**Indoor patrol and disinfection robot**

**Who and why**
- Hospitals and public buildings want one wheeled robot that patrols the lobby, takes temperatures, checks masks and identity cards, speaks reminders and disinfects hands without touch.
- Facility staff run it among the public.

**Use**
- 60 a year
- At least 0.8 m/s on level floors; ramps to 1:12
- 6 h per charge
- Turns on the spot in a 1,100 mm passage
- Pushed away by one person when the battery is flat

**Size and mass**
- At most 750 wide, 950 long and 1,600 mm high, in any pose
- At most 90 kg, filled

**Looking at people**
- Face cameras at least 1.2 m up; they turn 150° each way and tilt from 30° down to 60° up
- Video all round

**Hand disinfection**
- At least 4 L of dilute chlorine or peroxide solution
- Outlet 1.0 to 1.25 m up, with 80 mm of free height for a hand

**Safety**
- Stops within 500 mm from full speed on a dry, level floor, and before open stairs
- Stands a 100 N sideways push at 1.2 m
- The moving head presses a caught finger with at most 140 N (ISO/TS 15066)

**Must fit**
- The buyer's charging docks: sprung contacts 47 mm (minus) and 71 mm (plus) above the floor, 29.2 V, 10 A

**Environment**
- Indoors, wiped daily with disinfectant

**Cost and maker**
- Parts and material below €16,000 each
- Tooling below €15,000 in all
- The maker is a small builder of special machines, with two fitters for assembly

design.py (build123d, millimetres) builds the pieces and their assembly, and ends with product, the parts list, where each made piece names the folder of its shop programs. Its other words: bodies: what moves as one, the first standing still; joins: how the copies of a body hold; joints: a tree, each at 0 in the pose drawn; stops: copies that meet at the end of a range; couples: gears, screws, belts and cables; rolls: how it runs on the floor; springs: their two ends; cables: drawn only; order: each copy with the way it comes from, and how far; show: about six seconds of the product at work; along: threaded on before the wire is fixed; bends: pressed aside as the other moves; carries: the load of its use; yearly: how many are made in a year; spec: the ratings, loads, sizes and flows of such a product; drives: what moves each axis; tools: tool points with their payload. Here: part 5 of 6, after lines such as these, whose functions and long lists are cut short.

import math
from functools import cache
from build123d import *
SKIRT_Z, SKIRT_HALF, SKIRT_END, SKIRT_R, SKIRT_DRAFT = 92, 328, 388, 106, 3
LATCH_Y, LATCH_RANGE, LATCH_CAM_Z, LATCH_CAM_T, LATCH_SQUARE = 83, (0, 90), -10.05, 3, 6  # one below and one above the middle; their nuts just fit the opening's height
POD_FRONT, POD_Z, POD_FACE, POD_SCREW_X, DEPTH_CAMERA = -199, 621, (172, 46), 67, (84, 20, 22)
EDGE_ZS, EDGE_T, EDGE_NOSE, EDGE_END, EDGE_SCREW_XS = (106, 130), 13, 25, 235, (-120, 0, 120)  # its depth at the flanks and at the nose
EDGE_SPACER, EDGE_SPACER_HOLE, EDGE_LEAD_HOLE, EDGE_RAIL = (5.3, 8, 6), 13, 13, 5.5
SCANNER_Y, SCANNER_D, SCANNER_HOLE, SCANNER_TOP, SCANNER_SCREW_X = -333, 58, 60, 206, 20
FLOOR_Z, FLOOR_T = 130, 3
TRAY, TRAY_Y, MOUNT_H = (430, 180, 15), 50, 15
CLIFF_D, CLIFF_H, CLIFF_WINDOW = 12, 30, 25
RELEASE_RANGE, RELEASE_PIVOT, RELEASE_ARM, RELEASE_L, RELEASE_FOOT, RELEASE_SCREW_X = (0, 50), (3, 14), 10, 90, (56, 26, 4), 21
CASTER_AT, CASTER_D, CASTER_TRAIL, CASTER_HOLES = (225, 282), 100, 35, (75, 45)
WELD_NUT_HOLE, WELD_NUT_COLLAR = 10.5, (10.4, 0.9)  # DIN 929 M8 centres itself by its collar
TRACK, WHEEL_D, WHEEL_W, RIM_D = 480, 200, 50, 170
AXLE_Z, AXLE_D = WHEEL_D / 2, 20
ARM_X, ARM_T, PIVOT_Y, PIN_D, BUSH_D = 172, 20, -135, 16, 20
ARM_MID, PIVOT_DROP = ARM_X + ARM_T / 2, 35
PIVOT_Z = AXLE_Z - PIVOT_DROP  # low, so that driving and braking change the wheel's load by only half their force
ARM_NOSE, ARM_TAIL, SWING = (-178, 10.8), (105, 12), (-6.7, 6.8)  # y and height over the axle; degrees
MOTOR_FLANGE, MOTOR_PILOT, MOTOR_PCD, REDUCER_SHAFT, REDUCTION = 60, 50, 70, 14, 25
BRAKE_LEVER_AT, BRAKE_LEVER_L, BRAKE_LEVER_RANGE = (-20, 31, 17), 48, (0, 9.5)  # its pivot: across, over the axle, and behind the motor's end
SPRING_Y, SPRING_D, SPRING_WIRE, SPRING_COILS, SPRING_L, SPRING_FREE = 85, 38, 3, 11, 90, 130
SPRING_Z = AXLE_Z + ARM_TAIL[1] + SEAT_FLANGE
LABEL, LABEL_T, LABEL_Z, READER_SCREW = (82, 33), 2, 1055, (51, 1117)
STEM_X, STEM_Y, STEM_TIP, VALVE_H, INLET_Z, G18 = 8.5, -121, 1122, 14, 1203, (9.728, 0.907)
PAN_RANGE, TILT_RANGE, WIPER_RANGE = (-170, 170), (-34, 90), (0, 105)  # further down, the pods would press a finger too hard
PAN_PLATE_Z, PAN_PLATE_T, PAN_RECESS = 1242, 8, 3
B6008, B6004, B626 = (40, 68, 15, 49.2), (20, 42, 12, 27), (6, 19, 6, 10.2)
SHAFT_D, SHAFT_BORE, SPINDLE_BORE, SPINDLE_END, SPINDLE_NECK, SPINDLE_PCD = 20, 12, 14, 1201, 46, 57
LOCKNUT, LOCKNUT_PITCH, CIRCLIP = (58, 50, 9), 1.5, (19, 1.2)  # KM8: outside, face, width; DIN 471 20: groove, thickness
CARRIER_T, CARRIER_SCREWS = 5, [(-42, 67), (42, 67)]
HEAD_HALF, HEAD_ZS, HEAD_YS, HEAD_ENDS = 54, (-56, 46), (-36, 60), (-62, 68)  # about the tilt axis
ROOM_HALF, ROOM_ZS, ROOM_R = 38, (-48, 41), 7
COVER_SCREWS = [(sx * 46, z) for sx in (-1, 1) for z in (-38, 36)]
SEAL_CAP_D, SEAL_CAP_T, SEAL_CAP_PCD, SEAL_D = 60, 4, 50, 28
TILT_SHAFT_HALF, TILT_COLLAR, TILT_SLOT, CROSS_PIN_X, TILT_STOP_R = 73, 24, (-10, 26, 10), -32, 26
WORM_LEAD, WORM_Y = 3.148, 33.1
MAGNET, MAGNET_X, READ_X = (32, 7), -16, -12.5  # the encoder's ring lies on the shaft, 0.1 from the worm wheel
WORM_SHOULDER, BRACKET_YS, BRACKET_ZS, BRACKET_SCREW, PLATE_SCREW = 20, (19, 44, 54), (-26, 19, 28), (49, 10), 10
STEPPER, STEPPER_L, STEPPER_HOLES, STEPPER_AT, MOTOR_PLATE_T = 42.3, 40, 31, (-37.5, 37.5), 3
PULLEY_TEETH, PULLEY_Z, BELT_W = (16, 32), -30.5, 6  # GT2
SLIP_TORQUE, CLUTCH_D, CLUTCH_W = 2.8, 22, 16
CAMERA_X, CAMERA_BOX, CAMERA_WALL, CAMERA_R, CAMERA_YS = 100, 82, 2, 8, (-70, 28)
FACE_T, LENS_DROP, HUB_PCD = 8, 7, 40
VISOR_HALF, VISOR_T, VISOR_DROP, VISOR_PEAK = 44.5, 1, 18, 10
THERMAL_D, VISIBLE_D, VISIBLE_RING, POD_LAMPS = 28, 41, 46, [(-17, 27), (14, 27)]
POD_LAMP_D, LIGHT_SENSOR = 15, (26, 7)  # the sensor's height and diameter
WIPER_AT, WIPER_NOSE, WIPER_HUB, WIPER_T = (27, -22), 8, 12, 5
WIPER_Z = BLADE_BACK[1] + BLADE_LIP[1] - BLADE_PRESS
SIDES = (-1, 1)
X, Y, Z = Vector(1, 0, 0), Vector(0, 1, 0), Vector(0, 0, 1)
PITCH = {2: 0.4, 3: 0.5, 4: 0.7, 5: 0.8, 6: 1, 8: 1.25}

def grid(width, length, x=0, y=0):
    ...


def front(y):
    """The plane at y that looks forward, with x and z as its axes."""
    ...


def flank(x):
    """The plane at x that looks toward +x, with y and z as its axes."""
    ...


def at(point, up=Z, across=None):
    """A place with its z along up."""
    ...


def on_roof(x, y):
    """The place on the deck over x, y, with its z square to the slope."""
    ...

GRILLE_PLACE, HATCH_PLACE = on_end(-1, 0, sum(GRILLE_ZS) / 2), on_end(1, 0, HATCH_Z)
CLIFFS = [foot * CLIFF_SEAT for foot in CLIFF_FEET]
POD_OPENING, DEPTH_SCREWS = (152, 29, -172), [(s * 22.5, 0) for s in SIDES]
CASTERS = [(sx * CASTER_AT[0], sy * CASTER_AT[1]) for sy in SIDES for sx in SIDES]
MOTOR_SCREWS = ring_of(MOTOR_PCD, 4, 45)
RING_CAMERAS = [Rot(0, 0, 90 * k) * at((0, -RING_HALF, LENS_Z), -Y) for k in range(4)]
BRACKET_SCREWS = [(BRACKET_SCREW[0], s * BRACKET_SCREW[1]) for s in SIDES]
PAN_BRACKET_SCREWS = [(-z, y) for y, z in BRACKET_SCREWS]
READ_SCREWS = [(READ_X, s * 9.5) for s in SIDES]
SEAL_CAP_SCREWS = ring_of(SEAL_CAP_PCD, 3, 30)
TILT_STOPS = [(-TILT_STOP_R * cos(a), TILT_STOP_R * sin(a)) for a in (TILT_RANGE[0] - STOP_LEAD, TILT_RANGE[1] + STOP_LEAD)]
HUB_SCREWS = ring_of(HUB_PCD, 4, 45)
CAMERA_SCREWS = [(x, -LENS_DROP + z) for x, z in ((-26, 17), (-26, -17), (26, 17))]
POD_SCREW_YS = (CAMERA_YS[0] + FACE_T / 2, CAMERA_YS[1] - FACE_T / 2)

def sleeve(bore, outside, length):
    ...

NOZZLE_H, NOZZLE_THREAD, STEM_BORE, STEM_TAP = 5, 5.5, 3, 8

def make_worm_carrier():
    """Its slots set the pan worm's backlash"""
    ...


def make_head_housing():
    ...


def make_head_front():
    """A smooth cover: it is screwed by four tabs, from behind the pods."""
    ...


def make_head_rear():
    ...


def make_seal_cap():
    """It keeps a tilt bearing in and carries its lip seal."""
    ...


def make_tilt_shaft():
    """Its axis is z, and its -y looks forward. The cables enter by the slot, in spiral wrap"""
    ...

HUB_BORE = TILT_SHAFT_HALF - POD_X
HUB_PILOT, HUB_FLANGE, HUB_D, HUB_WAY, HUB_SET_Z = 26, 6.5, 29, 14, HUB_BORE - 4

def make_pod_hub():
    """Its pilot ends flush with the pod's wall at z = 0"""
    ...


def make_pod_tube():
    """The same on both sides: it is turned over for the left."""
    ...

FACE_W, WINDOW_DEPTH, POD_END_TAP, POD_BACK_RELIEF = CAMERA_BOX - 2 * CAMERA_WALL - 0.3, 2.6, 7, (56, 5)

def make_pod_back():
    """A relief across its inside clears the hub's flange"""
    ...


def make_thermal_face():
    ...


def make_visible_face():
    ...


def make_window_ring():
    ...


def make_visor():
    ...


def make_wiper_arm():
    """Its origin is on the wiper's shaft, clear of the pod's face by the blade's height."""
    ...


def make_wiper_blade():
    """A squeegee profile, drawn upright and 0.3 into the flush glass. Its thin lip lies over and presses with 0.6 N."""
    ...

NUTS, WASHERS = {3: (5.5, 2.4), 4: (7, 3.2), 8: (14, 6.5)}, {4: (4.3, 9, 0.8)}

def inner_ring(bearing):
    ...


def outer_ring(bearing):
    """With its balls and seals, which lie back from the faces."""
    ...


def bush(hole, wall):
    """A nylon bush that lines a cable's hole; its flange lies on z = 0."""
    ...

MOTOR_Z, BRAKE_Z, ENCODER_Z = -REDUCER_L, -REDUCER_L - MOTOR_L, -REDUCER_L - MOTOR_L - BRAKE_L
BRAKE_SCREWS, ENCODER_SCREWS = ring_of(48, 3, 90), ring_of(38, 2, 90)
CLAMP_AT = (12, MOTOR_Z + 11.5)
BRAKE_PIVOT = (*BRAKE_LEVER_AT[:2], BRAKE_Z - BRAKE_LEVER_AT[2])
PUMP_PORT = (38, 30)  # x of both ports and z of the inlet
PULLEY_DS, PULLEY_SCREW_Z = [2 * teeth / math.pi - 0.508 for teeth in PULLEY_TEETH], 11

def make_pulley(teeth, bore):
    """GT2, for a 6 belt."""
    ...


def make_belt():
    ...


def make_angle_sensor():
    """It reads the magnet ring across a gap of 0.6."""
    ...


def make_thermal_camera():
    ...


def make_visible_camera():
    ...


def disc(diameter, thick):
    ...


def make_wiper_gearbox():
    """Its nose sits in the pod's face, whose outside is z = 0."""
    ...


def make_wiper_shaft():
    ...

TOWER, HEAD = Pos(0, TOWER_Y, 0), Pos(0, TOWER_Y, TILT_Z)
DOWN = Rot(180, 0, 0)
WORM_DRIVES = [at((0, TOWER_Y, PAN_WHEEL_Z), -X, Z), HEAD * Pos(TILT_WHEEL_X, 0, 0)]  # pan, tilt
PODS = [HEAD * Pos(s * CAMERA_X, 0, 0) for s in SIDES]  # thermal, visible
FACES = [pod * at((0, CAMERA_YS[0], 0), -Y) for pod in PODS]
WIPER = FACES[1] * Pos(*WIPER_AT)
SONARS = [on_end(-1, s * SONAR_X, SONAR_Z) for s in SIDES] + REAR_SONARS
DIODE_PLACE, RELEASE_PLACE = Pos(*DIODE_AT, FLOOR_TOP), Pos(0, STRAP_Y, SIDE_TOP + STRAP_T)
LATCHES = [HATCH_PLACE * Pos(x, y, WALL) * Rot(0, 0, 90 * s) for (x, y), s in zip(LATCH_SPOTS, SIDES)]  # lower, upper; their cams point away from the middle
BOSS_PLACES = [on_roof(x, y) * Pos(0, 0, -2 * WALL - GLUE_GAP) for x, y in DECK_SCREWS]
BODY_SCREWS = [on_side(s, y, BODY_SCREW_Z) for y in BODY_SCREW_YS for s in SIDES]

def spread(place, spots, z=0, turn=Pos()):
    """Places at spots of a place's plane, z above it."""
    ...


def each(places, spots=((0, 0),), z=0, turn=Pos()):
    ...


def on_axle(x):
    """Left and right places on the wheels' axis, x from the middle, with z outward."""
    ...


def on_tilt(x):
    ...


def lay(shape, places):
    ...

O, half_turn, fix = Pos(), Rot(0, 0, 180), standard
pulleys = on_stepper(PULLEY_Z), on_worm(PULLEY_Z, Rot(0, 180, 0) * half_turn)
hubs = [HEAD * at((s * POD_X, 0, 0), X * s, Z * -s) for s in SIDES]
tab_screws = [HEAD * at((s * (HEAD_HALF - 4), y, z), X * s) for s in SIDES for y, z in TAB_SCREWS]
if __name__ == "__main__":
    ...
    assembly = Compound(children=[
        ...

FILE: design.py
        *lay(make_pulley(PULLEY_TEETH[1], 6), pulleys[1]),  # Large pulley
        *lay(fix("ISO4026 M3x4"), each(pulleys[0], [(6, 0)], PULLEY_SCREW_Z, Rot(0, 90, 0)) + each(pulleys[1], [(6.5, 0)], PULLEY_SCREW_Z, Rot(0, 90, 0))),  # Pulley screw
        *lay(make_belt(), each(WORM_DRIVES, z=PULLEY_Z - 1.3 - BELT_W)),  # Belt
        *lay(make_angle_sensor(), each(WORM_DRIVES, [(READ_X, 0)], BRACKET_ZS[0])),  # Angle sensor
        *lay(fix("ISO7380 M3x5"), each(WORM_DRIVES, READ_SCREWS, BRACKET_ZS[0] + 2)),  # Sensor screw
        TOWER * Pos(0, 0, PAN_PLATE_Z) * make_worm_carrier(),  # Worm carrier-1
        *lay(fix("ISO10642 M4x14"), spread(TOWER, PAN_BRACKET_SCREWS, PAN_PLATE_Z)),  # Pan bracket screw
        *lay(fix("ISO7089 M4"), spread(TOWER, CARRIER_SCREWS, PAN_PLATE_Z - CARRIER_T, DOWN)),  # Carrier washer
        *lay(fix("ISO4762 M4x12"), spread(TOWER, CARRIER_SCREWS, PAN_PLATE_Z - CARRIER_T - WASHERS[4][2], DOWN)),  # Carrier screw
        *lay(fix("ISO4762 M4x20"), spread(HEAD * flank(HEAD_HALF - 6).location, BRACKET_SCREWS)),  # Tilt bracket screw
        HEAD * make_head_housing(),  # Head housing-1
        HEAD * make_head_front(),  # Head front-1
        *lay(fix("INSERT M3x4"), each(tab_screws, z=ROOM_HALF - HEAD_HALF + 3.9)),  # Tab insert
        *lay(fix("ISO4762 M3x16"), tab_screws),  # Tab screw
        HEAD * make_head_rear(),  # Head rear-1
        *lay(fix("ISO4762 M3x12"), [HEAD * at((x, HEAD_ENDS[1] - 4, z), Y) for x, z in COVER_SCREWS]),  # Head rear screw
        *lay(fix("ISO8734 4x16"), spread(HEAD * flank(-ROOM_HALF - 6).location, TILT_STOPS)),  # Tilt stop pin
        HEAD * at((0, 0, 0), X, -Z) * make_tilt_shaft(),  # Tilt shaft-1
        HEAD * at((CROSS_PIN_X, -6.5, 0), -Y) * fix("ISO8734 4x24"),  # Cross pin-1
        *lay(outer_ring(B6004), on_tilt(ROOM_HALF)),  # Tilt bearing outer
        *lay(inner_ring(B6004), on_tilt(ROOM_HALF)),  # Tilt bearing inner
        *lay(make_seal_cap(), on_tilt(HEAD_HALF - SEAL_CAP_T)),  # Seal cap
        *lay(sleeve(SHAFT_D, SEAL_D, 4), on_tilt(HEAD_HALF - 0.5)),  # Lip seal
        *lay(fix("ISO10642 M3x10"), each(on_tilt(HEAD_HALF), SEAL_CAP_SCREWS)),  # Seal cap screw
        *lay(make_pod_hub(), hubs),  # Pod hub
        *lay(bush(HUB_WAY, 2), each(hubs, z=HUB_BORE + 2)),  # Hub bush
        *lay(fix("ISO4026 M4x5"), each(hubs, [(0, -SHAFT_D / 2 - 4)], HUB_SET_Z, at((0, 0, 0), -Y))),  # Hub set screw
        *lay(make_pod_tube(), [PODS[0] * Rot(0, 180, 0), PODS[1]]),  # Pod tube
        *lay(fix("ISO7380 M3x6"), each(hubs, HUB_SCREWS, turn=DOWN)),  # Hub screw
        FACES[0] * make_thermal_face(),  # Thermal face-1
        FACES[1] * make_visible_face(),  # Visible face-1
        *lay(make_pod_back(), [pod * at((0, CAMERA_YS[1], 0), Y, -X) for pod in PODS]),  # Pod back
        FACES[0] * Pos(0, -LENS_DROP) * disc(THERMAL_D, 2.5),  # Germanium window-1
        FACES[1] * Pos(0, -LENS_DROP) * disc(VISIBLE_D, 2.5),  # Glass window-1
        FACES[1] * Pos(0, -LENS_DROP, -WINDOW_DEPTH) * make_window_ring(),  # Window ring-1
        FACES[0] * Pos(0, LIGHT_SENSOR[0], 0) * disc(LIGHT_SENSOR[1] - 0.1, FACE_T),  # Light sensor-1
        *lay(disc(POD_LAMP_D - 0.1, FACE_T), spread(FACES[1], POD_LAMPS)),  # Pod lamp
        FACES[0] * make_thermal_camera(),  # Thermal camera-1
        FACES[1] * make_visible_camera(),  # Visible camera-1
        *lay(fix("ISO4762 M3x6"), each(FACES, CAMERA_SCREWS, -FACE_T - 2, DOWN)),  # Camera screw
        WIPER * make_wiper_gearbox(),  # Wiper gearbox-1
        WIPER * make_wiper_shaft(),  # Wiper shaft-1
        WIPER * Pos(0, 0, WIPER_Z) * make_wiper_arm(),  # Wiper arm-1
        WIPER * Pos(0, 0, WIPER_Z) * make_wiper_blade(),  # Wiper blade-1
        WIPER * at((0, -5, WIPER_Z + WIPER_T / 2), -Y) * fix("ISO4026 M2x4"),  # Wiper screw-1
        *lay(make_visor(), PODS),  # Visor
        *lay(sleeve(3.2, 7, VISOR_HALF - VISOR_T - CAMERA_BOX / 2), each(PODS, [(0, y) for y in POD_SCREW_YS], CAMERA_BOX / 2)),  # Visor spacer
        *lay(fix("ISO7380 M3x10"), each(PODS, [(0, y) for y in POD_SCREW_YS], VISOR_HALF)),  # Visor screw
        *lay(fix("ISO7380 M3x6"), each(PODS, [(0, y) for y in POD_SCREW_YS], -CAMERA_BOX / 2, DOWN)),  # Pod screw
    ])


# ---------------------------------------------------------------- the product
STEEL, C45, ALU, ALU_SHEET, POM, A4 = "mild steel S235", "steel C45", "aluminium 6061-T6", "aluminium 5052-H32", "acetal (POM)", "stainless steel 316"

WHITE, NAVY, BLACK, FRAME = "#ecebf0 paint", "#23263c paint", "#1b1a20 paint", "#242428 paint"


def made(material, finish, *names, **words):
    return {name: {"folder": name.lower().replace(" ", "_"), "material": material, "finish": finish, **words} for name in names}


def bought(what, finish, grams, *names, **words):
    return {name: {"bought": what, "finish": finish, "grams": grams, **words} for name in names}


def stock(what, *names, **words):
    return {name: {"bought": what, **words} for name in names}


def thread(d, spots, start, end, male=False, pitch=None, plane=Plane.XY):
    """Threads along a plane's normal, from start to end."""
    return [{"male": male, "d": d, "pitch": pitch or PITCH[d], "from": plane.from_local_coords((x, y, start)), "to": plane.from_local_coords((x, y, end))} for x, y in spots]


MIDDLE = [(0, 0)]
REDUCER = "planetary reducer 25:1, 60 flange, 30 N m, lip sealed"
WHEEL_MOTOR = "brushless servo motor 24 V 250 W 3000 rpm, 0.8 N m, 60 flange"
CASTER = "swivel castor 100 x 32, polyurethane, 130 high, 100 kg"
LIDAR = "16-channel lidar 103 x 72, PoE 8 W"
DEPTH = "stereo depth camera, USB 5 V 2 W"
STEPPER_MOTOR = "stepper motor NEMA 17, 24 V 1.2 A, 0.42 N m"
WIPER_MOTOR = "wiper servo gear motor 12 x 12 with potentiometer and end stops, 5 V 0.5 W, 0.05 N m"
BRAKE = "spring-applied brake 24 V 7 W, 1.3 N m, with release lever for a Bowden cable"
RELEASE = "latching hand lever for two Bowden cables, with switch 24 V"
LATCH = "key-locking quarter-turn latch with wing knob and detent, keyed alike, 22 hole"
CAPSULE = "capsule slip ring 22 x 42, gold contacts, 24 ways of 2 A, two of its channels for powered Ethernet"

PIECES = {
    **made(STEEL, FRAME, "Floor plate", "Apron front", "Apron rear", "Side wall", "Shell rail", "Frame post", "Tower plate", "Pivot lug", "Bay tray", "Cliff bracket", "Spring bridge"),
    **made(ALU, "aluminium", "Swing arm", "Bearing housing", "Rim", "Spring seat", "Lower post", "Upper post", "Ring plate", "Pan plate", "Worm bracket", "Motor plate", "Worm carrier", "Pod hub", "Lens bezel", "Window ring", "Wiper arm"),
    **made(ALU, "aluminium", "Pan inner spacer", "Pan outer spacer", "Axle spacer"),
    **made(ALU_SHEET, "aluminium", "Battery shelf", "Tank strap", "Electronics tray", "Lidar stand", "Depth bracket", "Slip ring bracket"),
    **made(ALU, WHITE, "Pan housing", "Head housing", "Pod back"),
    **made("aluminium 6063-T6", WHITE, "Pod tube"),
    **made(ALU_SHEET, WHITE, "Visor"),
    **made(ALU_SHEET, BLACK, "Spray stay"),
    **made(ALU, BLACK, "Thermal face", "Visible face", "Seal cap"),
    **made(C45, "steel", "Axle", "Pivot pin", "Tilt shaft", "Worm", "Pan spindle"),
    **made("phosphor bronze", "bronze", "Worm wheel"),
    **made("spring steel", "blackened steel", "Spring"),
    **made("brass C360", "brass", "Charging strip"),
    **made(POM, "black plastic", "Contact block"),
    **made("PVC", "black plastic", "Spray head"),
    **made(A4, BLACK, "Stem", threads=thread(6, MIDDLE, 2, 7, True)),
    **made("HDPE", "white plastic", "Tank"),
    **made("foam", "black foam", "Pad", "Band gasket"),
    **made("rubber EPDM", "black rubber", "Wiper blade"),
    **made("ABS", WHITE, "Skirt", "Body front", "Body rear", "Hatch", "Column door"),
    **made("ABS", "white plastic", "Boss"),
    **made("ABS", NAVY, "Deck"),
    **made("acrylic", "#c9c9dc plastic", "Reader plate"),
    **made("PA12", WHITE, "Neck left", "Neck right", "Ring cap", "Column", "Column cap", "Head front", "Head rear", "Sonar bezel"),
    **made("PA12", BLACK, "Grille", "Lamp housing left", "Lamp housing right", "Camera band"),
    **made("PA12", NAVY, "Depth pod"),
    **made("resin", "clear", "Lamp lens left", "Lamp lens right"),
    **made("resin", "#2438e0 plastic", "Blue lens", folder="strobe_lens"),
    **made("resin", "#c8323a plastic", "Red lens", folder="strobe_lens"),
    **made("FR4", "green", "Power board", "Head board"),
    **made("FR4", "white", "Lamp board", "Red board", "Blue board"),
    **bought(CASTER, "zinc steel", 250, "Caster plate"),
    **bought(CASTER, "zinc steel", 380, "Caster fork"),
    **bought(CASTER, "dark grey plastic", 260, "Caster wheel", material="TPU"),
    **bought("tyre band 200 x 50 x 170, non-marking rubber", "dark grey rubber", 520, "Tyre", material="rubber NR"),
    **bought(REDUCER, "steel", 750, "Reducer case", threads=thread(5, MOTOR_SCREWS, 0, -12) + thread(4, MOTOR_SCREWS, MOTOR_Z, MOTOR_Z + 12)),
    **bought(REDUCER, "steel", 300, "Reducer output"),
    **bought(REDUCER, "steel", 50, "Reducer sun", threads=thread(4, [CLAMP_AT], -0.75, -13, plane=front(0))),
    **bought(WHEEL_MOTOR, BLACK, 850, "Motor stator", threads=thread(3, BRAKE_SCREWS, BRAKE_Z, BRAKE_Z + 8)),
    **bought(WHEEL_MOTOR, "steel", 300, "Motor rotor"),
    **bought(BRAKE, "zinc steel", 300, "Brake", threads=thread(2, ENCODER_SCREWS, ENCODER_Z, ENCODER_Z + 7)),
    **bought(BRAKE, "zinc steel", 10, "Brake lever"),
    **bought(RELEASE, "zinc steel", 70, "Release base"),
    **bought(RELEASE, "red plastic", 40, "Release lever"),
    **bought(LATCH, "black plastic", 8, "Latch body", threads=thread(22, MIDDLE, 0, -10, True, 1)),
    **bought(LATCH, "black plastic", 12, "Latch knob", threads=thread(4, MIDDLE, LATCH_CAM_Z - LATCH_CAM_T + 0.2, LATCH_CAM_Z + 8)),
    **bought("cranked cam 33 for a quarter-turn latch", "zinc steel", 15, "Latch cam"),
    **bought("safety controller 24 V 3 W, twelve two-channel inputs, safe outputs with feedback for the contactor and two drivers, CAN", "yellow plastic", 250, "Safety controller"),
    **bought("ideal diode module 60 V 30 A with 15 A fuse", "black plastic", 50, "Charge diode"),
    **bought("laser time-of-flight cliff sensor M12, 24 V 0.5 W, 1.5 m, 20 ms, self-testing two-channel output", "black plastic", 15, "Cliff sensor", threads=thread(CLIFF_D, MIDDLE, 0, CLIFF_H - 3, True, 1)),
    **bought("sensor nut M12 x 1", "steel", 4, "Cliff nut", threads=thread(CLIFF_D, MIDDLE, 0, 4, pitch=1)),
    **bought("panel coupler for five keyed 3.0 pitch plugs, 24 V 5 A", "black plastic", 15, "Drive coupler"),
    **bought("twin RJ45 panel coupler", "black plastic", 15, "Data coupler"),
    **bought("optical encoder 1024 lines, 5 V", "black plastic", 25, "Encoder"),
    **bought("servo driver 24 V 15 A, 30 A peak, CAN, inrush limiter, safe torque off, safe limited speed, safe direction and safe brake output", "blackened steel", 320, "Wheel driver"),
    **bought("flanged bronze bush 16 x 20 x 11", "bronze", 14, "Pivot bush", material="sintered bronze"),
    **bought("rubber buffer 20 x 15, M6 inside", "black rubber", 10, "Buffer", material="rubber NR", threads=thread(6, MIDDLE, 0, -10)),
    **bought("rubber mount 15 x 15, M4 stud and thread", "black rubber", 6, "Tray mount", material="rubber NR", threads=thread(4, MIDDLE, 0, -6, True) + thread(4, MIDDLE, MOUNT_H, MOUNT_H - 7)),
    **bought("cable bush 13 x 11 x 2", "black plastic", 0.2, "Apron bush", material="PA6"),
    **bought("cable bush 34 x 32 x 6", "black plastic", 1, "Loom bush", material="PA6"),
    **bought("cable bush 16 x 14 x 6", "black plastic", 0.5, "Hose bush", material="PA6"),
    **bought("cable bush 14 x 12 x 2", "black plastic", 0.2, "Hub bush", material="PA6"),
    **bought("knurled brass bush M3 x 6, for bonding", "brass", 0.3, "Lens insert", material="brass C360", threads=thread(3, MIDDLE, 0, -6)),
    **bought("blanking plug 11", "white plastic", 0.3, "Blanking plug", material="PA6"),
    **bought("snap stud for an 11 hole, head 13 x 1.5, for bonding", "white plastic", 0.4, "Hatch stud", material="PA6"),
    **bought("steel spacer 5.3 x 8 x 6", "zinc steel", 1, "Bumper spacer"),
    **bought("rubber grommet 22 x 17 x 3", "black rubber", 2, "Grommet", material="rubber EPDM"),
    **bought("weld nut DIN 929 M8", "steel", 6, "Weld nut", material=STEEL, threads=thread(8, MIDDLE, -WELD_NUT_COLLAR[1], 6.5)),
    **bought("brass spacer 4.3 x 8 x 8", "brass", 2.4, "Terminal spacer", material="brass C360"),
    **bought("crimp ring terminal M4 for 2.5 mm2, tinned copper", "zinc steel", 1, "Ring terminal", material="copper"),
    **bought("conical spring washer DIN 6796 M4", "zinc steel", 0.4, "Terminal washer"),
    **bought("steel spacer 4.3 x 8 x 17", "blackened steel", 4.8, "Stay post"),
    **bought("support washer DIN 988 20 x 28 x 2", "steel", 5, "Hub washer"),
    **bought("washer ISO 7094 M8", "zinc steel", 13, "End washer"),
    **bought("parallel key DIN 6885 6 x 6 x 16", "steel", 4, "Wheel key"),
    **bought("tolerance ring 20 x 22 x 15.5, torque limiting, slips at 2.8 N m", "stainless steel", 3, "Tolerance ring", material="stainless spring steel 301"),
    **bought("shim ring DIN 988 16 x 22 x 1.5", "steel", 2, "Pivot shim"),
    **bought("shim ring DIN 988 13 x 19 x 0.2", "steel", 0.2, "Worm shim"),
    **bought("washer ISO 7093 M4", "zinc steel", 0.8, "Body washer"),
    **bought("sponge rubber ring 103 x 107.5 x 3", "black foam", 0.5, "Lidar seal", material="foam"),
    **bought("LiFePO4 battery pack 25.6 V 30 Ah, 60 A, with protection board and thermistor", "#2a4f9a plastic", 8500, "Battery"),
    **bought("fanless computer 24 V 35 W with inertial unit, CAN, RS-485 and audio amplifier", "dark grey paint", 1300, "Computer"),
    **bought("Wi-Fi and mobile router 12 V 4 W", "dark grey paint", 230, "Router"),
    **bought("DC contactor 24 V coil 3 W, 80 A, with mirror contact and varistor", "black plastic", 200, "Contactor"),
    **bought("fuse holder with MIDI fuse 32 V 40 A", "black plastic", 50, "Fuse holder"),
    **bought("insulated bus bar with four studs, 48 V 100 A", "black plastic", 50, "Minus bar"),
    **bought("battery main switch 48 V 100 A, 22 hole", "red plastic", 90, "Main switch", threads=thread(22, MIDDLE, 0, -14, True, 1)),
    **bought("emergency stop button 22, two NC contacts 24 V 3 A", "#8f1d22 plastic", 45, "Stop button", threads=thread(22, MIDDLE, 0, -14, True, 1)),
    **bought("ring nut M22 x 1", "black plastic", 2, "Panel nut", threads=thread(22, MIDDLE, 0, 5, pitch=1)),
    **bought("fan 80 x 25, 12 V 1.5 W", "black plastic", 80, "Fan"),
    **bought("loudspeaker 4 ohm 5 W", "black plastic", 70, "Speaker"),
    **bought("ultrasonic range sensor 16, 5 V", "white plastic", 10, "Sonar"),
    **bought("safety laser scanner 58, 24 V 3 W, 70 ms, switched fields with two-channel outputs, USB data", "black plastic", 180, "Low scanner", threads=thread(3, [(s * SCANNER_SCREW_X, 0) for s in SIDES], 0, 8)),
    **bought(DEPTH, "aluminium", 65, "Depth camera", threads=thread(3, DEPTH_SCREWS, -DEPTH_CAMERA[2], 6 - DEPTH_CAMERA[2])),
    **bought(DEPTH, "black plastic", 5, "Depth glass"),
    **bought("safety switching bumper 24 x 25, foam on aluminium rail, trips at 60 N, two NC channels 24 V", "#26252b plastic", 480, "Bumper edge",
             threads=thread(5, [(x, sum(EDGE_ZS) / 2) for x in EDGE_SCREW_XS], -1.4, EDGE_RAIL, plane=front(-SKIRT_END))),
    **bought("suction lance with ribbed rubber plug cap and float switch 5 V", "black rubber", 45, "Suction lance", material="rubber EPDM"),  # its pipe and float are PP
    **bought("ribbed rubber plug cap 43 with pull tab and vent valve", "black rubber", 25, "Filler cap", material="rubber EPDM"),
    **bought("diaphragm pump 24 V 12 W, 0.6 L/min, 4 bar, on rubber feet", "black plastic", 380, "Pump", threads=thread(G18[0], [PUMP_PORT], 0, 9, pitch=G18[1], plane=front(22))),
    **bought("line strainer G1/8 for 6 hose", "white plastic", 15, "Filter", material="PP", threads=thread(G18[0], MIDDLE, 0, -7, True, G18[1])),
    **bought("anti-drip valve G1/8 to M6", "stainless steel", 12, "Anti-drip valve", material=A4, threads=thread(G18[0], MIDDLE, 0, 6, True, G18[1]) + thread(6, MIDDLE, -VALVE_H, 8.5 - VALVE_H)),
    **bought("misting nozzle M5, 0.8 orifice", "black plastic", 1, "Nozzle", material="PP", threads=thread(5, MIDDLE, 0, NOZZLE_THREAD, True)),
    **bought("push-in connector G1/8 for 6 hose", "stainless steel", 10, "Hose connector", material=A4, threads=thread(G18[0], MIDDLE, 0, -6, True, G18[1])),
    **bought("hand sensor camera with lamp and microphone, USB 5 V", "black plastic", 20, "Hand sensor"),
    **bought("infrared proximity sensor 8 x 20, 5 V, background suppression at 140", "black plastic", 3, "Palm sensor"),
    **bought("identity card reader, USB 5 V", "black plastic", 110, "Card reader", threads=thread(2, [(s * READER_SCREW[0], 0) for s in SIDES], 0, -8)),
    **bought(LIDAR, "#74777f paint", 300, "Lidar base", threads=thread(6.35, MIDDLE, 0, 9, pitch=1.27)),
    **bought(LIDAR, "#14567e plastic", 380, "Lidar window"),
    **bought(LIDAR, "#55565c paint", 150, "Lidar cap"),
    **bought("socket cap screw 1/4-20 x 3/8", "stainless steel", 5, "Lidar screw", threads=thread(6.35, MIDDLE, 0, -9.5, True, 1.27)),
    **bought("fisheye network camera, PoE 2 W", "#101014 plastic", 110, "Ring camera"),
    **bought("8-port PoE network switch 24 V 4 W", "dark grey paint", 220, "Network switch"),
    **bought("nylon spacer 3.2 x 6 x 6", "white plastic", 0.2, "Board spacer", material="PA6"),
    **bought("nylon spacer 3.2 x 7 x 2.5", "white plastic", 0.1, "Visor spacer", material="PA6"),
    **bought("ball bearing 6008-2RS, 40 x 68 x 15", "steel", 125, "Pan bearing outer"),
    **bought("ball bearing 6008-2RS, 40 x 68 x 15", "steel", 65, "Pan bearing inner"),
    **bought("hardened dowel pin ISO 8734 4 x 16", "steel", 1.6, "Pan stop pin", "Tilt stop pin", material="bearing steel 100Cr6"),
    **bought("hardened dowel pin ISO 8734 4 x 24", "steel", 2.4, "Cross pin", material="bearing steel 100Cr6"),
    **bought("V-ring seal V-45A", "black rubber", 5, "V-ring", material="rubber NBR"),
    **bought("lip seal 20 x 28 x 4", "black rubber", 2, "Lip seal", material="rubber NBR"),
    **bought("locknut KM8 M40 x 1.5", "steel", 85, "Locknut", threads=thread(B6008[0], MIDDLE, 0, -LOCKNUT[2], pitch=LOCKNUT_PITCH)),
    **bought("circlip DIN 471 20 x 1.2", "blackened steel", 1.3, "Circlip", material="spring steel", flexible=True),
    **bought(CAPSULE, "black plastic", 30, "Slip ring stator"),
    **bought(CAPSULE, "black plastic", 15, "Slip ring rotor"),
    **bought("rubber bush 9.6 x 14.4 x 8", "black rubber", 0.7, "Slip ring bush", material="rubber NBR"),
    **bought(STEPPER_MOTOR, BLACK, 220, "Stepper stator", threads=thread(3, grid(STEPPER_HOLES, STEPPER_HOLES), 0, -5)),
    **bought(STEPPER_MOTOR, "steel", 60, "Stepper rotor"),
    **bought("timing pulley GT2, 16 teeth, 5 bore", "aluminium", 4, "Small pulley", threads=thread(3, [(0, PULLEY_SCREW_Z)], 2.5, 6.3, plane=Plane.YZ)),
    **bought("timing pulley GT2, 32 teeth, 6 bore", "aluminium", 11, "Large pulley", threads=thread(3, [(0, PULLEY_SCREW_Z)], 3, 7.8, plane=Plane.YZ)),
    **bought("timing belt GT2 124 x 6", "black rubber", 1, "Belt", material="rubber CR"),
    **bought("absolute magnetic angle sensor, off axis, 14 bit, PWM, 5 V", "black plastic", 3, "Angle sensor"),
    **bought("encoder magnet ring 20 x 32 x 7", "blackened steel", 18, "Magnet ring"),
    **bought("thermal network camera core 384 x 288, PoE 2 W", "black plastic", 130, "Thermal camera"),
    **bought("zoom network camera core 1920 x 1080, PoE 5 W, with lamp outputs", "black plastic", 220, "Visible camera"),
    **bought("germanium window 28 x 2.5", "gold", 8, "Germanium window", material="glass"),
    **bought("coated glass window 41 x 2.5", "#0c0e12 plastic", 8, "Glass window", material="glass"),
    **bought("daylight sensor 7, 5 V", "grey plastic", 1, "Light sensor"),
    **bought("LED spot lamp 15, 5 V 1 W", "#e6e2c8 plastic", 3, "Pod lamp"),
    **bought(WIPER_MOTOR, "steel", 11, "Wiper gearbox"),
    **bought(WIPER_MOTOR, "steel", 1, "Wiper shaft"),
    **stock("BEARING 6204", "Axle bearing outer", "Axle bearing inner"),
    **stock("BEARING 6004", "Tilt bearing outer", "Tilt bearing inner"),
    **stock("BEARING 626", "Worm bearing outer", "Worm bearing inner"),
    **stock("DIN6799 12", "Pin clip"),
    **stock("CLINCH M3", "Depth nut", "Slip ring nut"),
    **stock("CLINCH M4", "Pump nut", "Diode nut", "Flange nut", "Driver nut", "Rail nut", "Shelf nut", "Computer nut"),
    **stock("CLINCH M6", "Bridge nut"),
    **stock("INSERT M3x4", "Tab insert"),
    **stock("INSERT M3x6", "Band insert", "Door insert", "Column insert"),
    **stock("INSERT M4x8", "Boss insert", "Neck insert"),
    **stock("ISO10642 M3x10", "Motor plate screw", "Seal cap screw", "Spindle screw"),
    **stock("ISO10642 M3x12", "Stay screw", finish="blackened steel"),
    **stock("ISO10642 M4x14", "Pan bracket screw"),
    **stock("ISO10642 M4x20", "Column screw"),
    **stock("ISO10642 M4x30", "Stay post screw", finish="blackened steel"),
    **stock("ISO2338 4x8", "Lidar pin"),
    **stock("ISO4026 M2x4", "Wiper screw"),
    **stock("ISO4026 M3x4", "Pulley screw"),
    **stock("ISO4026 M4x5", "Hub set screw"),
    **stock("ISO4026 M4x5", "Way plug", finish="stainless steel", material=A4),
    **stock("ISO4032 M3", "Block rim nut"),
    **stock("ISO4032 M4", "Fan nut", "Apron nut"),
    **stock("ISO4762 M2x6", "Encoder screw"),
    **stock("ISO4762 M2x8", "Reader screw", finish="blackened steel"),
    **stock("ISO4762 M3x6", "Power board screw", "Depth screw", "Camera screw"),
    **stock("ISO4762 M3x8", "Scanner screw", "Ring camera screw", "Slip bracket screw", "Slip ring screw"),
    **stock("ISO4762 M3x10", "Cap screw"),
    **stock("ISO4762 M3x12", "Head rear screw", "Spray head screw"),
    **stock("ISO4762 M3x14", "Head board screw"),
    **stock("ISO4762 M3x16", "Tab screw"),
    **stock("ISO4762 M3x20", "Brake screw", "Coupler screw"),
    **stock("ISO4762 M4x8", "Driver screw", "Unit screw", "Computer screw", "Stand screw"),
    **stock("ISO4762 M4x10", "Switch screw", "Band screw", "Diode screw"),
    **stock("ISO4762 M4x12", "Pump screw", "Neck top screw", "Neck floor screw", "Carrier screw", "Strip screw"),
    **stock("ISO4762 M4x16", "Clamp screw", "Motor screw", "Terminal screw"),
    **stock("ISO4762 M4x20", "Tilt bracket screw"),
    **stock("ISO4762 M5x14", "Bumper screw"),
    **stock("ISO4762 M5x35", "Reducer screw"),
    **stock("ISO4762 M6x10", "Droop screw"),
    **stock("ISO4762 M6x14", "Bridge screw"),
    **stock("ISO4762 M6x20", "Post foot screw", "Ring plate screw", "Upper post screw", "Pan plate screw"),
    **stock("ISO4762 M6x25", "Foot screw", finish="blackened steel"),
    **stock("ISO4762 M6x30", "Seat screw"),
    **stock("ISO4762 M6x40", "Bump screw"),
    **stock("ISO4762 M8x16", "Caster screw"),
    **stock("ISO7089 M4", "Strip washer", "Carrier washer"),
    **stock("ISO7380 M3x5", "Sensor screw"),
    **stock("ISO7380 M3x6", "Stepper screw", "Hub screw", "Pod screw"),
    **stock("ISO7380 M3x8", "Door screw"),
    **stock("ISO7380 M3x10", "Strobe screw", "Visor screw"),
    **stock("ISO7380 M3x10", "Block rim screw", finish="blackened steel"),
    **stock("ISO7380 M3x30", "Brow screw", finish="stainless steel"),
    **stock("ISO7380 M4x8", "Shelf screw", "Tray screw", "Hood screw", "Release screw", "Latch screw"),
    **stock("ISO7380 M4x10", "Strap screw"),
    **stock("ISO7380 M4x12", "Block screw", finish="stainless steel"),
    **stock("ISO7380 M4x12", "Body screw"),
    **stock("ISO7380 M4x12", "Deck screw", finish="blackened steel"),
    **stock("ISO7380 M4x35", "Fan screw"),
    **stock("ISO7380 M8x20", "Axle screw"),
    **stock("STANDOFF M3x10", "Standoff"),
    **stock("TAPPING 2.9x9.5", "Speaker screw", "Lamp screw"),
}


def some(name, *numbers):
    return [f"{name}-{k}" for k in numbers]


def run(name, last, first=1):
    return some(name, *range(first, last + 1))


def one(*names, k=1):
    return [f"{name}-{k}" for name in names]


def join(kind, copies, *hosts):
    """Joins each copy to the one host, or to the hosts in equal shares."""
    return [[copy, hosts[k * len(hosts) // len(copies)], kind] for k, copy in enumerate(copies)]


def put(copies, way=Z, travel=50):
    return {"put": [copies] if isinstance(copies, str) else copies, "from": way, "travel": travel}


def lead(copy, *moves):
    return {"put": [copy], "path": list(moves)}


def group(name, first, *steps):
    return {"group": name, "steps": [{"put": [first] if isinstance(first, str) else first}, *steps]}


def z_of(place):
    return Plane(place).z_dir


def screws_in(name, places, count=1, way=1):
    """One step for each place, whose z the screws or nuts come from."""
    return [put(run(name, count * (k + 1), count * k + 1), z_of(place) * way, 45) for k, place in enumerate(places)]


WHEEL_SIDES = [("left", -1, 1), ("right", 1, 2)]
AXES = [("pan", "chassis", 1, -50), ("tilt", "head", 2, 50)]  # name, the body that carries its drive, copy, turns of the worm
STROBE_LENSES = run("Blue lens", 2) + run("Red lens", 2)
CASTER_NAMES = ["front left", "front right", "rear left", "rear right"]
LATCH_NAMES = ["lower", "upper"]

BODIES = {"chassis": ["Floor plate-1"]}
for side, s, k in WHEEL_SIDES:
    BODIES[f"{side} arm"] = [*one("Swing arm", "Bearing housing", "Reducer case", "Motor stator", "Brake", "Encoder", "Spring seat", "Seat screw", k=k), *some("Pivot bush", k, k + 2), *some("Axle bearing outer", k, k + 2),
                             *run("Reducer screw", 4 * k, 4 * k - 3), *run("Motor screw", 4 * k, 4 * k - 3), *run("Brake screw", 3 * k, 3 * k - 2), *run("Encoder screw", 2 * k, 2 * k - 1)]
    BODIES[f"{side} wheel"] = [*one("Axle", "Axle spacer", "Hub washer", "Wheel key", "Rim", "Tyre", "End washer", "Axle screw", "Reducer output", k=k), *some("Axle bearing inner", k, k + 2)]
    BODIES[f"{side} rotor"] = one("Motor rotor", "Reducer sun", "Clamp screw", k=k)
    BODIES[f"{side} brake lever"] = one("Brake lever", k=k)
BODIES["release"] = one("Release lever")
for k, name in enumerate(LATCH_NAMES, 1):
    BODIES[f"{name} latch"] = one("Latch knob", "Latch cam", "Latch screw", k=k)
for k, name in enumerate(CASTER_NAMES, 1):
    BODIES[f"{name} fork"], BODIES[f"{name} caster"] = one("Caster fork", k=k), one("Caster wheel", k=k)
BODIES["head"] = [
    *one("Pan spindle", "Pan inner spacer", "V-ring", "Locknut", "Circlip", "Slip ring rotor", "Slip ring bush", "Pan stop pin", "Worm wheel", "Tolerance ring", "Magnet ring", "Head housing", "Head front", "Head rear"),
    *one("Worm bracket", "Motor plate", "Stepper stator", "Belt", "Angle sensor", "Worm shim", k=2), *some("Worm bearing outer", 2, 4), *run("Motor plate screw", 8, 5), *run("Stepper screw", 8, 5), *run("Sensor screw", 4, 3),
    *[copy for name in ("Pan bearing inner", "Tilt bracket screw", "Tilt stop pin", "Tilt bearing outer", "Seal cap", "Lip seal") for copy in run(name, 2)],
    *[copy for name in ("Spindle screw", "Tab insert", "Tab screw", "Head rear screw") for copy in run(name, 4)], *run("Seal cap screw", 6)]
BODIES["pods"] = [
    *one("Tilt shaft", "Cross pin", "Thermal face", "Visible face", "Germanium window", "Glass window", "Window ring", "Light sensor", "Thermal camera", "Visible camera", "Wiper gearbox"),
    *one("Worm wheel", "Tolerance ring", "Magnet ring", k=2), *run("Hub screw", 8), *run("Camera screw", 6),
    *[copy for name in ("Tilt bearing inner", "Pod hub", "Hub bush", "Hub set screw", "Pod tube", "Pod back", "Pod lamp", "Visor") for copy in run(name, 2)],
    *[copy for name in ("Visor spacer", "Visor screw", "Pod screw") for copy in run(name, 4)]]
BODIES["wiper"] = one("Wiper shaft", "Wiper arm", "Wiper blade", "Wiper screw")
for name, _, k, _ in AXES:
    BODIES[f"{name} worm"] = [*one("Worm", "Large pulley", k=k), *some("Worm bearing inner", k, k + 2), f"Pulley screw-{k + 2}"]
    BODIES[f"{name} rotor"] = one("Stepper rotor", "Small pulley", "Pulley screw", k=k)


def hinge(name, on, moves, point, axis, **words):
    return {"name": name, "type": "hinge", "on": on, "moves": moves, "at": point, "axis": axis, **words}


JOINTS = [
    hinge("pan", "chassis", "head", HEAD.position, Z, range=PAN_RANGE),
    hinge("tilt", "head", "pods", HEAD.position, -X, range=TILT_RANGE),
    hinge("wiper", "pods", "wiper", WIPER.position, -Y, range=WIPER_RANGE),
    *[hinge(f"{name} latch", "chassis", f"{name} latch", place.position, z_of(place), range=LATCH_RANGE, holds_by=one("Latch body", "Latch knob", k=k)) for k, (name, place) in enumerate(zip(LATCH_NAMES, LATCHES), 1)],
    hinge("release", "chassis", "release", (RELEASE_PLACE * Pos(0, *RELEASE_PIVOT)).position, -X, range=RELEASE_RANGE, holds_by=one("Release base", "Release lever")),
]
COUPLES, DRIVES, STOPS_MET, SPRINGS = [], [], [], []
for side, s, k in WHEEL_SIDES:
    JOINTS += [
        hinge(f"{side} swing", "chassis", f"{side} arm", (s * ARM_MID, PIVOT_Y, PIVOT_Z), X, range=SWING),
        hinge(f"{side} wheel", f"{side} arm", f"{side} wheel", (s * TRACK / 2, 0, AXLE_Z), X),
        hinge(f"{side} rotor", f"{side} arm", f"{side} rotor", (s * (ARM_X + MOTOR_Z), 0, AXLE_Z), X),
        hinge(f"{side} brake lever", f"{side} arm", f"{side} brake lever", (on_axle(ARM_X)[k - 1] * Pos(*BRAKE_PIVOT)).position, Y * s, range=BRAKE_LEVER_RANGE),
    ]
    COUPLES.append({"follows": f"{side} brake lever", "drive": "release", "ratio": BRAKE_LEVER_RANGE[1] / RELEASE_RANGE[1], "cable": True})
    COUPLES.append({"follows": f"{side} rotor", "drive": f"{side} wheel", "ratio": REDUCTION, "between": one("Reducer sun", "Reducer output", k=k), "unit": True})
    DRIVES.append({"joint": f"{side} wheel", "by": one("Motor stator", "Motor rotor", k=k), "rated": 18, "peak": 30, "speed": 720, "brake": True})
    STOPS_MET += [{"joint": f"{side} swing", "at": SWING[0], "between": [f"Swing arm-{k}", f"Buffer-{k + 2}"]}, {"joint": f"{side} swing", "at": SWING[1], "between": [f"Spring seat-{k}", f"Buffer-{k}"]}]
    SPRINGS.append({"copy": f"Spring-{k}", "from": [f"{side} arm", (s * ARM_MID, SPRING_Y, SPRING_Z)], "to": ["chassis", (s * ARM_MID, SPRING_Y, SPRING_Z + SPRING_L)]})
for name, (x, y) in zip(CASTER_NAMES, CASTERS):
    JOINTS += [hinge(f"{name} swivel", "chassis", f"{name} fork", (x, y, FLOOR_Z - 12), Z), hinge(f"{name} caster", f"{name} fork", f"{name} caster", (x, y + CASTER_TRAIL, CASTER_D / 2), X)]
for (name, carrier, k, turns), place, torque, speed in zip(AXES, WORM_DRIVES, (2.5, 2), (60, 40)):
    JOINTS += [hinge(f"{name} worm", carrier, f"{name} worm", (place * Pos(0, WORM_Y)).position, z_of(place)), hinge(f"{name} rotor", carrier, f"{name} rotor", (place * Pos(*STEPPER_AT)).position, z_of(place))]
    COUPLES += [{"follows": f"{name} worm", "drive": name, "ratio": turns, "between": one("Worm", "Worm wheel", k=k)},
                {"follows": f"{name} rotor", "drive": f"{name} worm", "between": one("Small pulley", "Large pulley", k=k), "belt": f"Belt-{k}"}]
    DRIVES.append({"joint": name, "by": one("Stepper stator", "Stepper rotor", k=k), "rated": torque, "peak": SLIP_TORQUE, "speed": speed, "brake": False})
DRIVES.append({"joint": "wiper", "by": one("Wiper gearbox", "Wiper shaft"), "rated": 0.02, "peak": 0.05, "speed": 180, "brake": False})
STOPS_MET += [{"joint": "pan", "at": end, "between": one("Pan stop pin", "Pan housing")} for end in PAN_RANGE]
STOPS_MET += [{"joint": "tilt", "at": end, "between": ["Cross pin-1", pin]} for end, pin in zip(TILT_RANGE, run("Tilt stop pin", 2))]

# Screws of the drive modules, casters and worm drives, all set screws and the pan locknut take medium thread-locker.
JOINS = [
    # MIG welds of the frame; the trays and cliff brackets are spot welded in a jig, and the weld nuts projection welded
    *join("weld", [*one("Apron front", "Apron rear"), *run("Side wall", 2), *run("Shell rail", 2), *run("Frame post", 4), *run("Pivot lug", 4), *run("Bay tray", 2), *run("Cliff bracket", 4), *run("Weld nut", 16)], "Floor plate-1"),
    *join("weld", run("Frame post", 4), "Tower plate-1"), *join("weld", some("Frame post", 1, 3, 2, 4), *run("Side wall", 2)),
    # Self-clinching nuts are pressed; the inserts are set hot, and grommets and cable bushes hold by their lips
    *join("press", run("Bridge nut", 4) + run("Pump nut", 4) + run("Diode nut", 2) + run("Grommet", 2), "Floor plate-1"),
    *join("press", run("Hub bush", 2), *run("Pod hub", 2)), *join("snap", run("Blanking plug", 4), "Column cap-1"),
    *join("press", run("Apron bush", 2), *one("Apron front", "Apron rear")), *[pair for name in ("Loom bush", "Hose bush") for pair in join("press", run(name, 2), *one("Tower plate", "Ring plate"))],
    *join("press", run("Flange nut", 10), *run("Side wall", 2)), *join("press", run("Driver nut", 6), *some("Side wall", 1, 2, 1)), *join("press", some("Rail nut", 1, 3, 5, 7, 2, 4, 6, 8), *run("Shell rail", 2)),
    *join("press", run("Shelf nut", 8), "Battery shelf-1"), *join("press", run("Computer nut", 4) + run("Standoff", 6), "Electronics tray-1"), *join("press", run("Depth nut", 2), "Depth bracket-1"),
    *join("press", run("Boss insert", 4), *run("Boss", 4)), *join("press", run("Neck insert", 4), "Neck left-1", "Neck right-1"), *join("press", run("Band insert", 8), "Camera band-1"),
    *join("press", run("Column insert", 2) + run("Door insert", 4), "Column-1"), *join("press", run("Tab insert", 4), "Head front-1"), *join("press", run("Slip ring nut", 2), "Slip ring bracket-1"),
    # Bearings, bushes, pins and seals; the lip seals' rubber is drawn as fitted
    *join("press", some("Pivot bush", 1, 3, 2, 4), *run("Swing arm", 2)), *join("press", some("Axle bearing outer", 1, 3, 2, 4), *run("Bearing housing", 2)),
    *join("press", some("Axle bearing inner", 1, 3, 2, 4), *run("Axle", 2)), *join("clamp", run("Reducer sun", 2), *run("Motor rotor", 2)),
    *join("press", run("Pan bearing outer", 2), "Pan housing-1"), *join("press", [*run("Pan bearing inner", 2), "V-ring-1"], "Pan spindle-1"),
    *join("press", [*run("Tilt stop pin", 2), "Pan stop pin-1"], "Head housing-1"), *join("press", [*run("Tilt bearing inner", 2), "Cross pin-1"], "Tilt shaft-1"),
    *join("press", some("Worm bearing inner", 1, 3, 2, 4), *run("Worm", 2)),
    *join("press", run("Lip seal", 2), *run("Seal cap", 2)), *join("press", run("Lidar pin", 2), "Lidar stand-1"),
    *join("press", run("Tolerance ring", 2), *run("Worm wheel", 2)), *join("press", run("Tolerance ring", 2), *one("Pan spindle", "Tilt shaft")),
    *join("press", one("Suction lance", "Filler cap"), "Tank-1"), *join("press", one("Slip ring rotor", "Pan spindle"), "Slip ring bush-1"),
    # The hatch snaps into the body by its studs; the cams of its two latches then lock it
    *join("glue", run("Hatch stud", 4), "Hatch-1"), *join("snap", run("Hatch stud", 4), "Body rear-1"),
    # Bonded
    *join("glue", run("Tyre", 2), *run("Rim", 2)), *join("glue", run("Magnet ring", 2), *one("Pan spindle", "Tilt shaft")),
    *join("glue", run("Band gasket", 2), "Camera band-1"), *join("glue", ["Lidar seal-1"], "Lidar base-1"),
    *join("glue", [*run("Boss", 2), *run("Sonar bezel", 2), *one("Grille", "Lamp housing left", "Lamp housing right", "Lamp lens left", "Lamp lens right")], "Body front-1"),
    *join("glue", run("Boss", 4, 3) + run("Sonar bezel", 4, 3), "Body rear-1"), *join("glue", run("Sonar", 8), *run("Sonar bezel", 4)), *join("glue", ["Depth pod-1"], "Deck-1"), *join("glue", run("Lens insert", 8), *STROBE_LENSES),
    *join("glue", run("Pad", 2), "Battery shelf-1", "Tank strap-1"), *join("glue", run("Lens bezel", 4), "Camera band-1"), *join("glue", one("Reader plate", "Wiper blade"), "Column-1", "Wiper arm-1"),
    *join("glue", one("Hand sensor", "Palm sensor"), "Spray head-1"), *join("glue", one("Germanium window", "Light sensor"), "Thermal face-1"), *join("glue", [*one("Window ring", "Glass window", "Wiper gearbox"), *run("Pod lamp", 2)], "Visible face-1"),
]


def bearing(name, k):
    return one(f"{name} outer", f"{name} inner", k=k)


def frame_steps():
    steps = [{"put": ["Floor plate-1"]}, put(run("Bridge nut", 4) + run("Pump nut", 4) + run("Diode nut", 2), -Z), put(run("Weld nut", 16)), put(run("Pivot lug", 4), -Z), put(run("Bay tray", 2)), put(run("Cliff bracket", 4)), put(run("Frame post", 4))]
    for side, s, k in WHEEL_SIDES:
        steps += [
            group(f"{side} wall", f"Side wall-{k}", put(run("Flange nut", 5 * k, 5 * k - 4), -Z, 20), put(run("Driver nut", 2 * k, 2 * k - 1) + run("Driver nut", 6, 5) * (side == "left"), X * -s, 20)), put(f"@{side} wall", Z, 600),
            group(f"{side} rail", f"Shell rail-{k}", put(some("Rail nut", k, k + 2, k + 4, k + 6), -z_of(BODY_SCREWS[k - 1]), 20)), put(f"@{side} rail", Z, 120),
        ]
    return steps + [
        put("Tower plate-1"), put("Apron front-1", -Z), put("Apron rear-1", -Z),
        put(run("Grommet", 2), Z, 12), put("Apron bush-1", Y, 12), put("Apron bush-2", -Y, 12), put(one("Loom bush", "Hose bush")),
        put(run("Lower post", 2)), put(run("Post foot screw", 4), -Z),
        *[put(one("Caster plate", "Caster fork", "Caster wheel", k=k), -Z, 140) for k in range(1, 5)], put(run("Caster screw", 16), -Z),
        put(run("Buffer", 4, 3), -Z), put(run("Droop screw", 2)),
        *screws_in("Cliff sensor", CLIFFS, way=-1), *screws_in("Cliff nut", CLIFFS),
    ]


def drive_steps(side, s, k):
    out = X * s
    return [
        group(f"{side} hub", f"Bearing housing-{k}", put(bearing("Axle bearing", k + 2), out), put(f"Axle spacer-{k}", -out, 70), put(bearing("Axle bearing", k), -out), put(f"Axle-{k}", -out, 100)),
        group(f"{side} tyre", f"Rim-{k}", put(f"Tyre-{k}", out, 60)),
        group(f"{side} drive", f"Swing arm-{k}", put(f"Pivot bush-{k}", -out), put(f"Pivot bush-{k + 2}", out), put(f"@{side} hub", out),
              put(one("Reducer case", "Reducer output", "Reducer sun", k=k), -out), put(run("Reducer screw", 4 * k, 4 * k - 3), out, 90),
              put(one("Motor stator", "Motor rotor", k=k), -out), put(run("Motor screw", 4 * k, 4 * k - 3), -out, 100), put(f"Clamp screw-{k}", -Z), put(one("Brake", "Brake lever", k=k), -out), put(run("Brake screw", 3 * k, 3 * k - 2), -out),
              put(f"Encoder-{k}", -out), put(run("Encoder screw", 2 * k, 2 * k - 1), -out), put(f"Hub washer-{k}", out), put(f"Wheel key-{k}", out.cross(Z) * -1, 60), put(f"@{side} tyre", out, 70),
              put(f"End washer-{k}", out), put(f"Axle screw-{k}", out), put(f"Spring seat-{k}"), put(f"Seat screw-{k}")),
        put(f"@{side} drive", -Z, 200), put(some("Pivot shim", k, k + 2), -Z), put(f"Pivot pin-{k}", out, 55), put(f"Pivot shim-{k + 4}", -out, 20), put(f"Pin clip-{k}", Y * -s, 25), put(f"Spring-{k}"),
        group(f"{side} bridge", f"Spring bridge-{k}", put(f"Spring seat-{k + 2}", -Z), put(f"Buffer-{k}", -Z), put(f"Bump screw-{k}")), lead(f"@{side} bridge", (0, 0, 110), (s * 220, 0, 0)), put(run("Bridge screw", 2 * k, 2 * k - 1)),
        put(f"Wheel driver-{k}", out), put(run("Driver screw", 2 * k, 2 * k - 1), out),
    ]


def equipment_steps():
    return [
        put("Safety controller-1", -X), put(run("Driver screw", 6, 5), -X), put("Charge diode-1"), put(run("Diode screw", 2)),
        put("Pump-1", Z, 200), put(run("Pump screw", 4), Z, 200), lead("Filter-1", (0, 12, 0), (0, 0, 200)),
        lead("Battery-1", (0, 0, 190), (0, -200, 0)), group("tank", "Tank-1", put(one("Suction lance", "Filler cap"), Z, 200)), lead("@tank", (0, 0, 190), (0, 200, 0)),
        group("shelf", "Battery shelf-1", put(run("Shelf nut", 8) + ["Pad-1"], -Z), put(one("Router", "Contactor", "Fuse holder", "Minus bar")), put(run("Unit screw", 8), Z, 70)), put("@shelf"),
        group("strap", "Tank strap-1", put(one("Release base", "Release lever")), put(run("Release screw", 2)), put("Pad-2", -Z)), put("@strap"), put(run("Shelf screw", 4) + run("Strap screw", 2)), put(run("Tray mount", 4)),
        group("tray", "Electronics tray-1", put(run("Computer nut", 4) + run("Standoff", 6), -Z), put(one("Computer", "Power board")), put(run("Computer screw", 4) + run("Power board screw", 6), Z, 70)),
        lead("@tray", (0, 0, 12), (450, 0, 0)), put(run("Tray screw", 4)),
        put("Low scanner-1"), put(run("Scanner screw", 2), -Z),
        group("contacts", "Contact block-1", put(run("Charging strip", 2), -Y), put(run("Strip washer", 4), Y), put(run("Strip screw", 4), Y),
              *[put(run(name, 2), Y) for name in ("Terminal spacer", "Ring terminal", "Terminal washer", "Terminal screw")]), lead("@contacts", (0, 16, 0), (0, 0, -70)),
        put(run("Block screw", 2) + run("Block rim screw", 4), -Y), put(run("Apron nut", 2) + run("Block rim nut", 4), Y, 20),
    ]


def shell_steps():
    nose, tail, roof = z_of(GRILLE_PLACE), z_of(HATCH_PLACE), z_of(on_roof(0, 0))
    body_screws = [step for pair in zip(screws_in("Body washer", BODY_SCREWS), screws_in("Body screw", BODY_SCREWS)) for step in pair]
    lamps = [group(f"{side} lamp", f"Lamp housing {side}-1", put(f"Lamp board-{k}", Y), put(run("Lamp screw", 2 * k, 2 * k - 1), Y)) for side, _, k in WHEEL_SIDES]
    return [
        put("Skirt-1", Z, 800), put(run("Bumper spacer", 3), -Y), put(run("Bumper spacer", 6, 4), Y),
        put("Bumper edge-1", -Y, 170), put("Bumper edge-2", Y, 170), put(run("Bumper screw", 3), Y, 30), put(run("Bumper screw", 6, 4), -Y, 30),
        *[group(f"boss {k}", f"Boss-{k}", put(f"Boss insert-{k}", z_of(place), 15)) for k, place in enumerate(BOSS_PLACES, 1)], *lamps,
        *[group(f"sonar {k}", f"Sonar bezel-{k}", put(run("Sonar", 2 * k, 2 * k - 1), z_of(place))) for k, place in enumerate(SONARS, 1)],
        group("grille", "Grille-1", put(run("Speaker", 2), -nose), put(run("Speaker screw", 4), -nose)),
        group("nose", "Body front-1", put("@grille", -nose), *[put(f"@{side} lamp", (-0.1 * s, 1, -0.07), 120) for side, s, _ in WHEEL_SIDES], *[put(f"Lamp lens {side}-1", (s, -1, 0)) for side, s, _ in WHEEL_SIDES],
              put("@sonar 1", nose), put("@sonar 2", nose), put("@boss 1", -roof), put("@boss 2", -roof)),
        group("hatch", "Hatch-1", put(run("Hatch stud", 4), -tail), *[put(one("Latch body", "Latch knob", k=k), tail) for k in (1, 2)], put(run("Panel nut", 5, 4), -tail)),
        group("tail", "Body rear-1", put("@boss 3", -Z), put("@boss 4", -Z), put(run("Fan", 2), -tail), put(run("Fan screw", 8), tail), put(run("Fan nut", 8), -tail),
              put("Main switch-1", tail), put("Panel nut-1", -tail), put("@sonar 3", tail), put("@sonar 4", tail), put("@hatch", tail), put(run("Latch cam", 2), -tail), put(run("Latch screw", 2), -tail)),
        put("@nose", Z, 700), *body_screws[:8],
        group("depth", "Depth bracket-1", put(run("Depth nut", 2), Y), put(one("Depth camera", "Depth glass"), -Y), put(run("Depth screw", 2), Y)),
        *[group(f"strobe {k}", lens, put(run("Lens insert", 2 * k, 2 * k - 1), -roof, 20)) for k, lens in enumerate(STROBE_LENSES, 1)],
        group("deck", "Deck-1", put(run("Blue board", 2) + run("Red board", 2), roof), *[put(f"@strobe {k}", roof) for k in range(1, 5)], put(run("Strobe screw", 8), -roof),
              put(run("Stop button", 2)), put(run("Panel nut", 3, 2), -Z), put("Depth pod-1", -Y), put("@depth", Y), put(run("Brow screw", 2), -Y)),
        put("@deck", Z, 450), put(run("Deck screw", 2), roof), put(run("Hood screw", 4)),
        put("@tail", Y, 450), *body_screws[8:], put(run("Deck screw", 4, 3)),
    ]

def tower_steps():
    cameras = [step for k, place in enumerate(RING_CAMERAS, 1) for way in [z_of(place)] for step in (
        put(run("Band insert", 2 * k, 2 * k - 1), -way, 20), put(f"Lens bezel-{k}", way), put(f"Ring camera-{k}", -way), put(run("Ring camera screw", 2 * k, 2 * k - 1), -way))]
    return [
        group("lidar", "Lidar stand-1", put(run("Lidar pin", 2)), put(one("Lidar base", "Lidar window", "Lidar cap")), put("Lidar screw-1", -Z), put("Lidar seal-1", Z, 80)), put("@lidar"), put(run("Stand screw", 4), Z, 110),
        *[group(f"{side} post", f"Upper post-{k}", put(name, X * -s), put(run("Coupler screw", 2 * k, 2 * k - 1), X * -s)) for (side, s, k), name in zip(WHEEL_SIDES, one("Drive coupler", "Data coupler"))],
        group("mast", "Ring plate-1", put("@left post"), put("@right post"), put(one("Loom bush", "Hose bush", k=2)), put(run("Upper post screw", 4), -Z), put(["Network switch-1", *run("Board spacer", 4)]), put("Head board-1"), put(run("Switch screw", 2) + run("Head board screw", 4))),
        put("@mast"), put(run("Ring plate screw", 4)),
        *[step for side, s, k in WHEEL_SIDES for step in (group(f"{side} neck", f"Neck {side}-1", put(run("Neck insert", 2 * k, 2 * k - 1))), put(f"@{side} neck", X * s, 170))],
        put(run("Neck floor screw", 2), Z, 200), put(run("Neck top screw", 4)),
        group("band", "Camera band-1", put("Band gasket-1", -Z), put("Band gasket-2"), *cameras), put("@band", Z, 380), put(run("Band screw", 4), Z, 120), put("Ring cap-1", Z, 270),
        group("column", "Column-1", put([*run("Column insert", 2), "Reader plate-1"], -Y), put(run("Door insert", 4), Y), put("Card reader-1", Y), put(run("Reader screw", 2), -Y)), put("@column", Z, 230),
        put("Column screw-1", -X), put("Column screw-2", X),
    ]


def worm_drive_steps(name, k):
    along, across = z_of(WORM_DRIVES[k - 1]), Plane(WORM_DRIVES[k - 1]).x_dir
    return [
        group(f"{name} worm", f"Worm-{k}", put(bearing("Worm bearing", k), along), put(bearing("Worm bearing", k + 2), -along)),
        group(f"{name} plate", f"Motor plate-{k}", put(f"Angle sensor-{k}", along), put(run("Sensor screw", 2 * k, 2 * k - 1), along)),
        group(f"{name} drive", f"Worm bracket-{k}", put(f"Worm shim-{k}", -along, 70), put(f"@{name} worm", -along, 70), put(f"@{name} plate", -along), put(run("Motor plate screw", 4 * k, 4 * k - 3), -along),
              put(one("Stepper stator", "Stepper rotor", k=k), along), put(run("Stepper screw", 4 * k, 4 * k - 3), -along), put(one("Small pulley", "Large pulley", k=k), -along),
              put(f"Pulley screw-{k}", -across, 15), put(f"Pulley screw-{k + 2}", across, 15), {"put": [f"Belt-{k}"], "in_place": "wound"},
              *[put("Worm carrier-1"), put(run("Pan bracket screw", 2))] * (name == "pan")),
        group(f"{name} wheel", f"Worm wheel-{k}", put(f"Tolerance ring-{k}", -across, 25)),
    ]
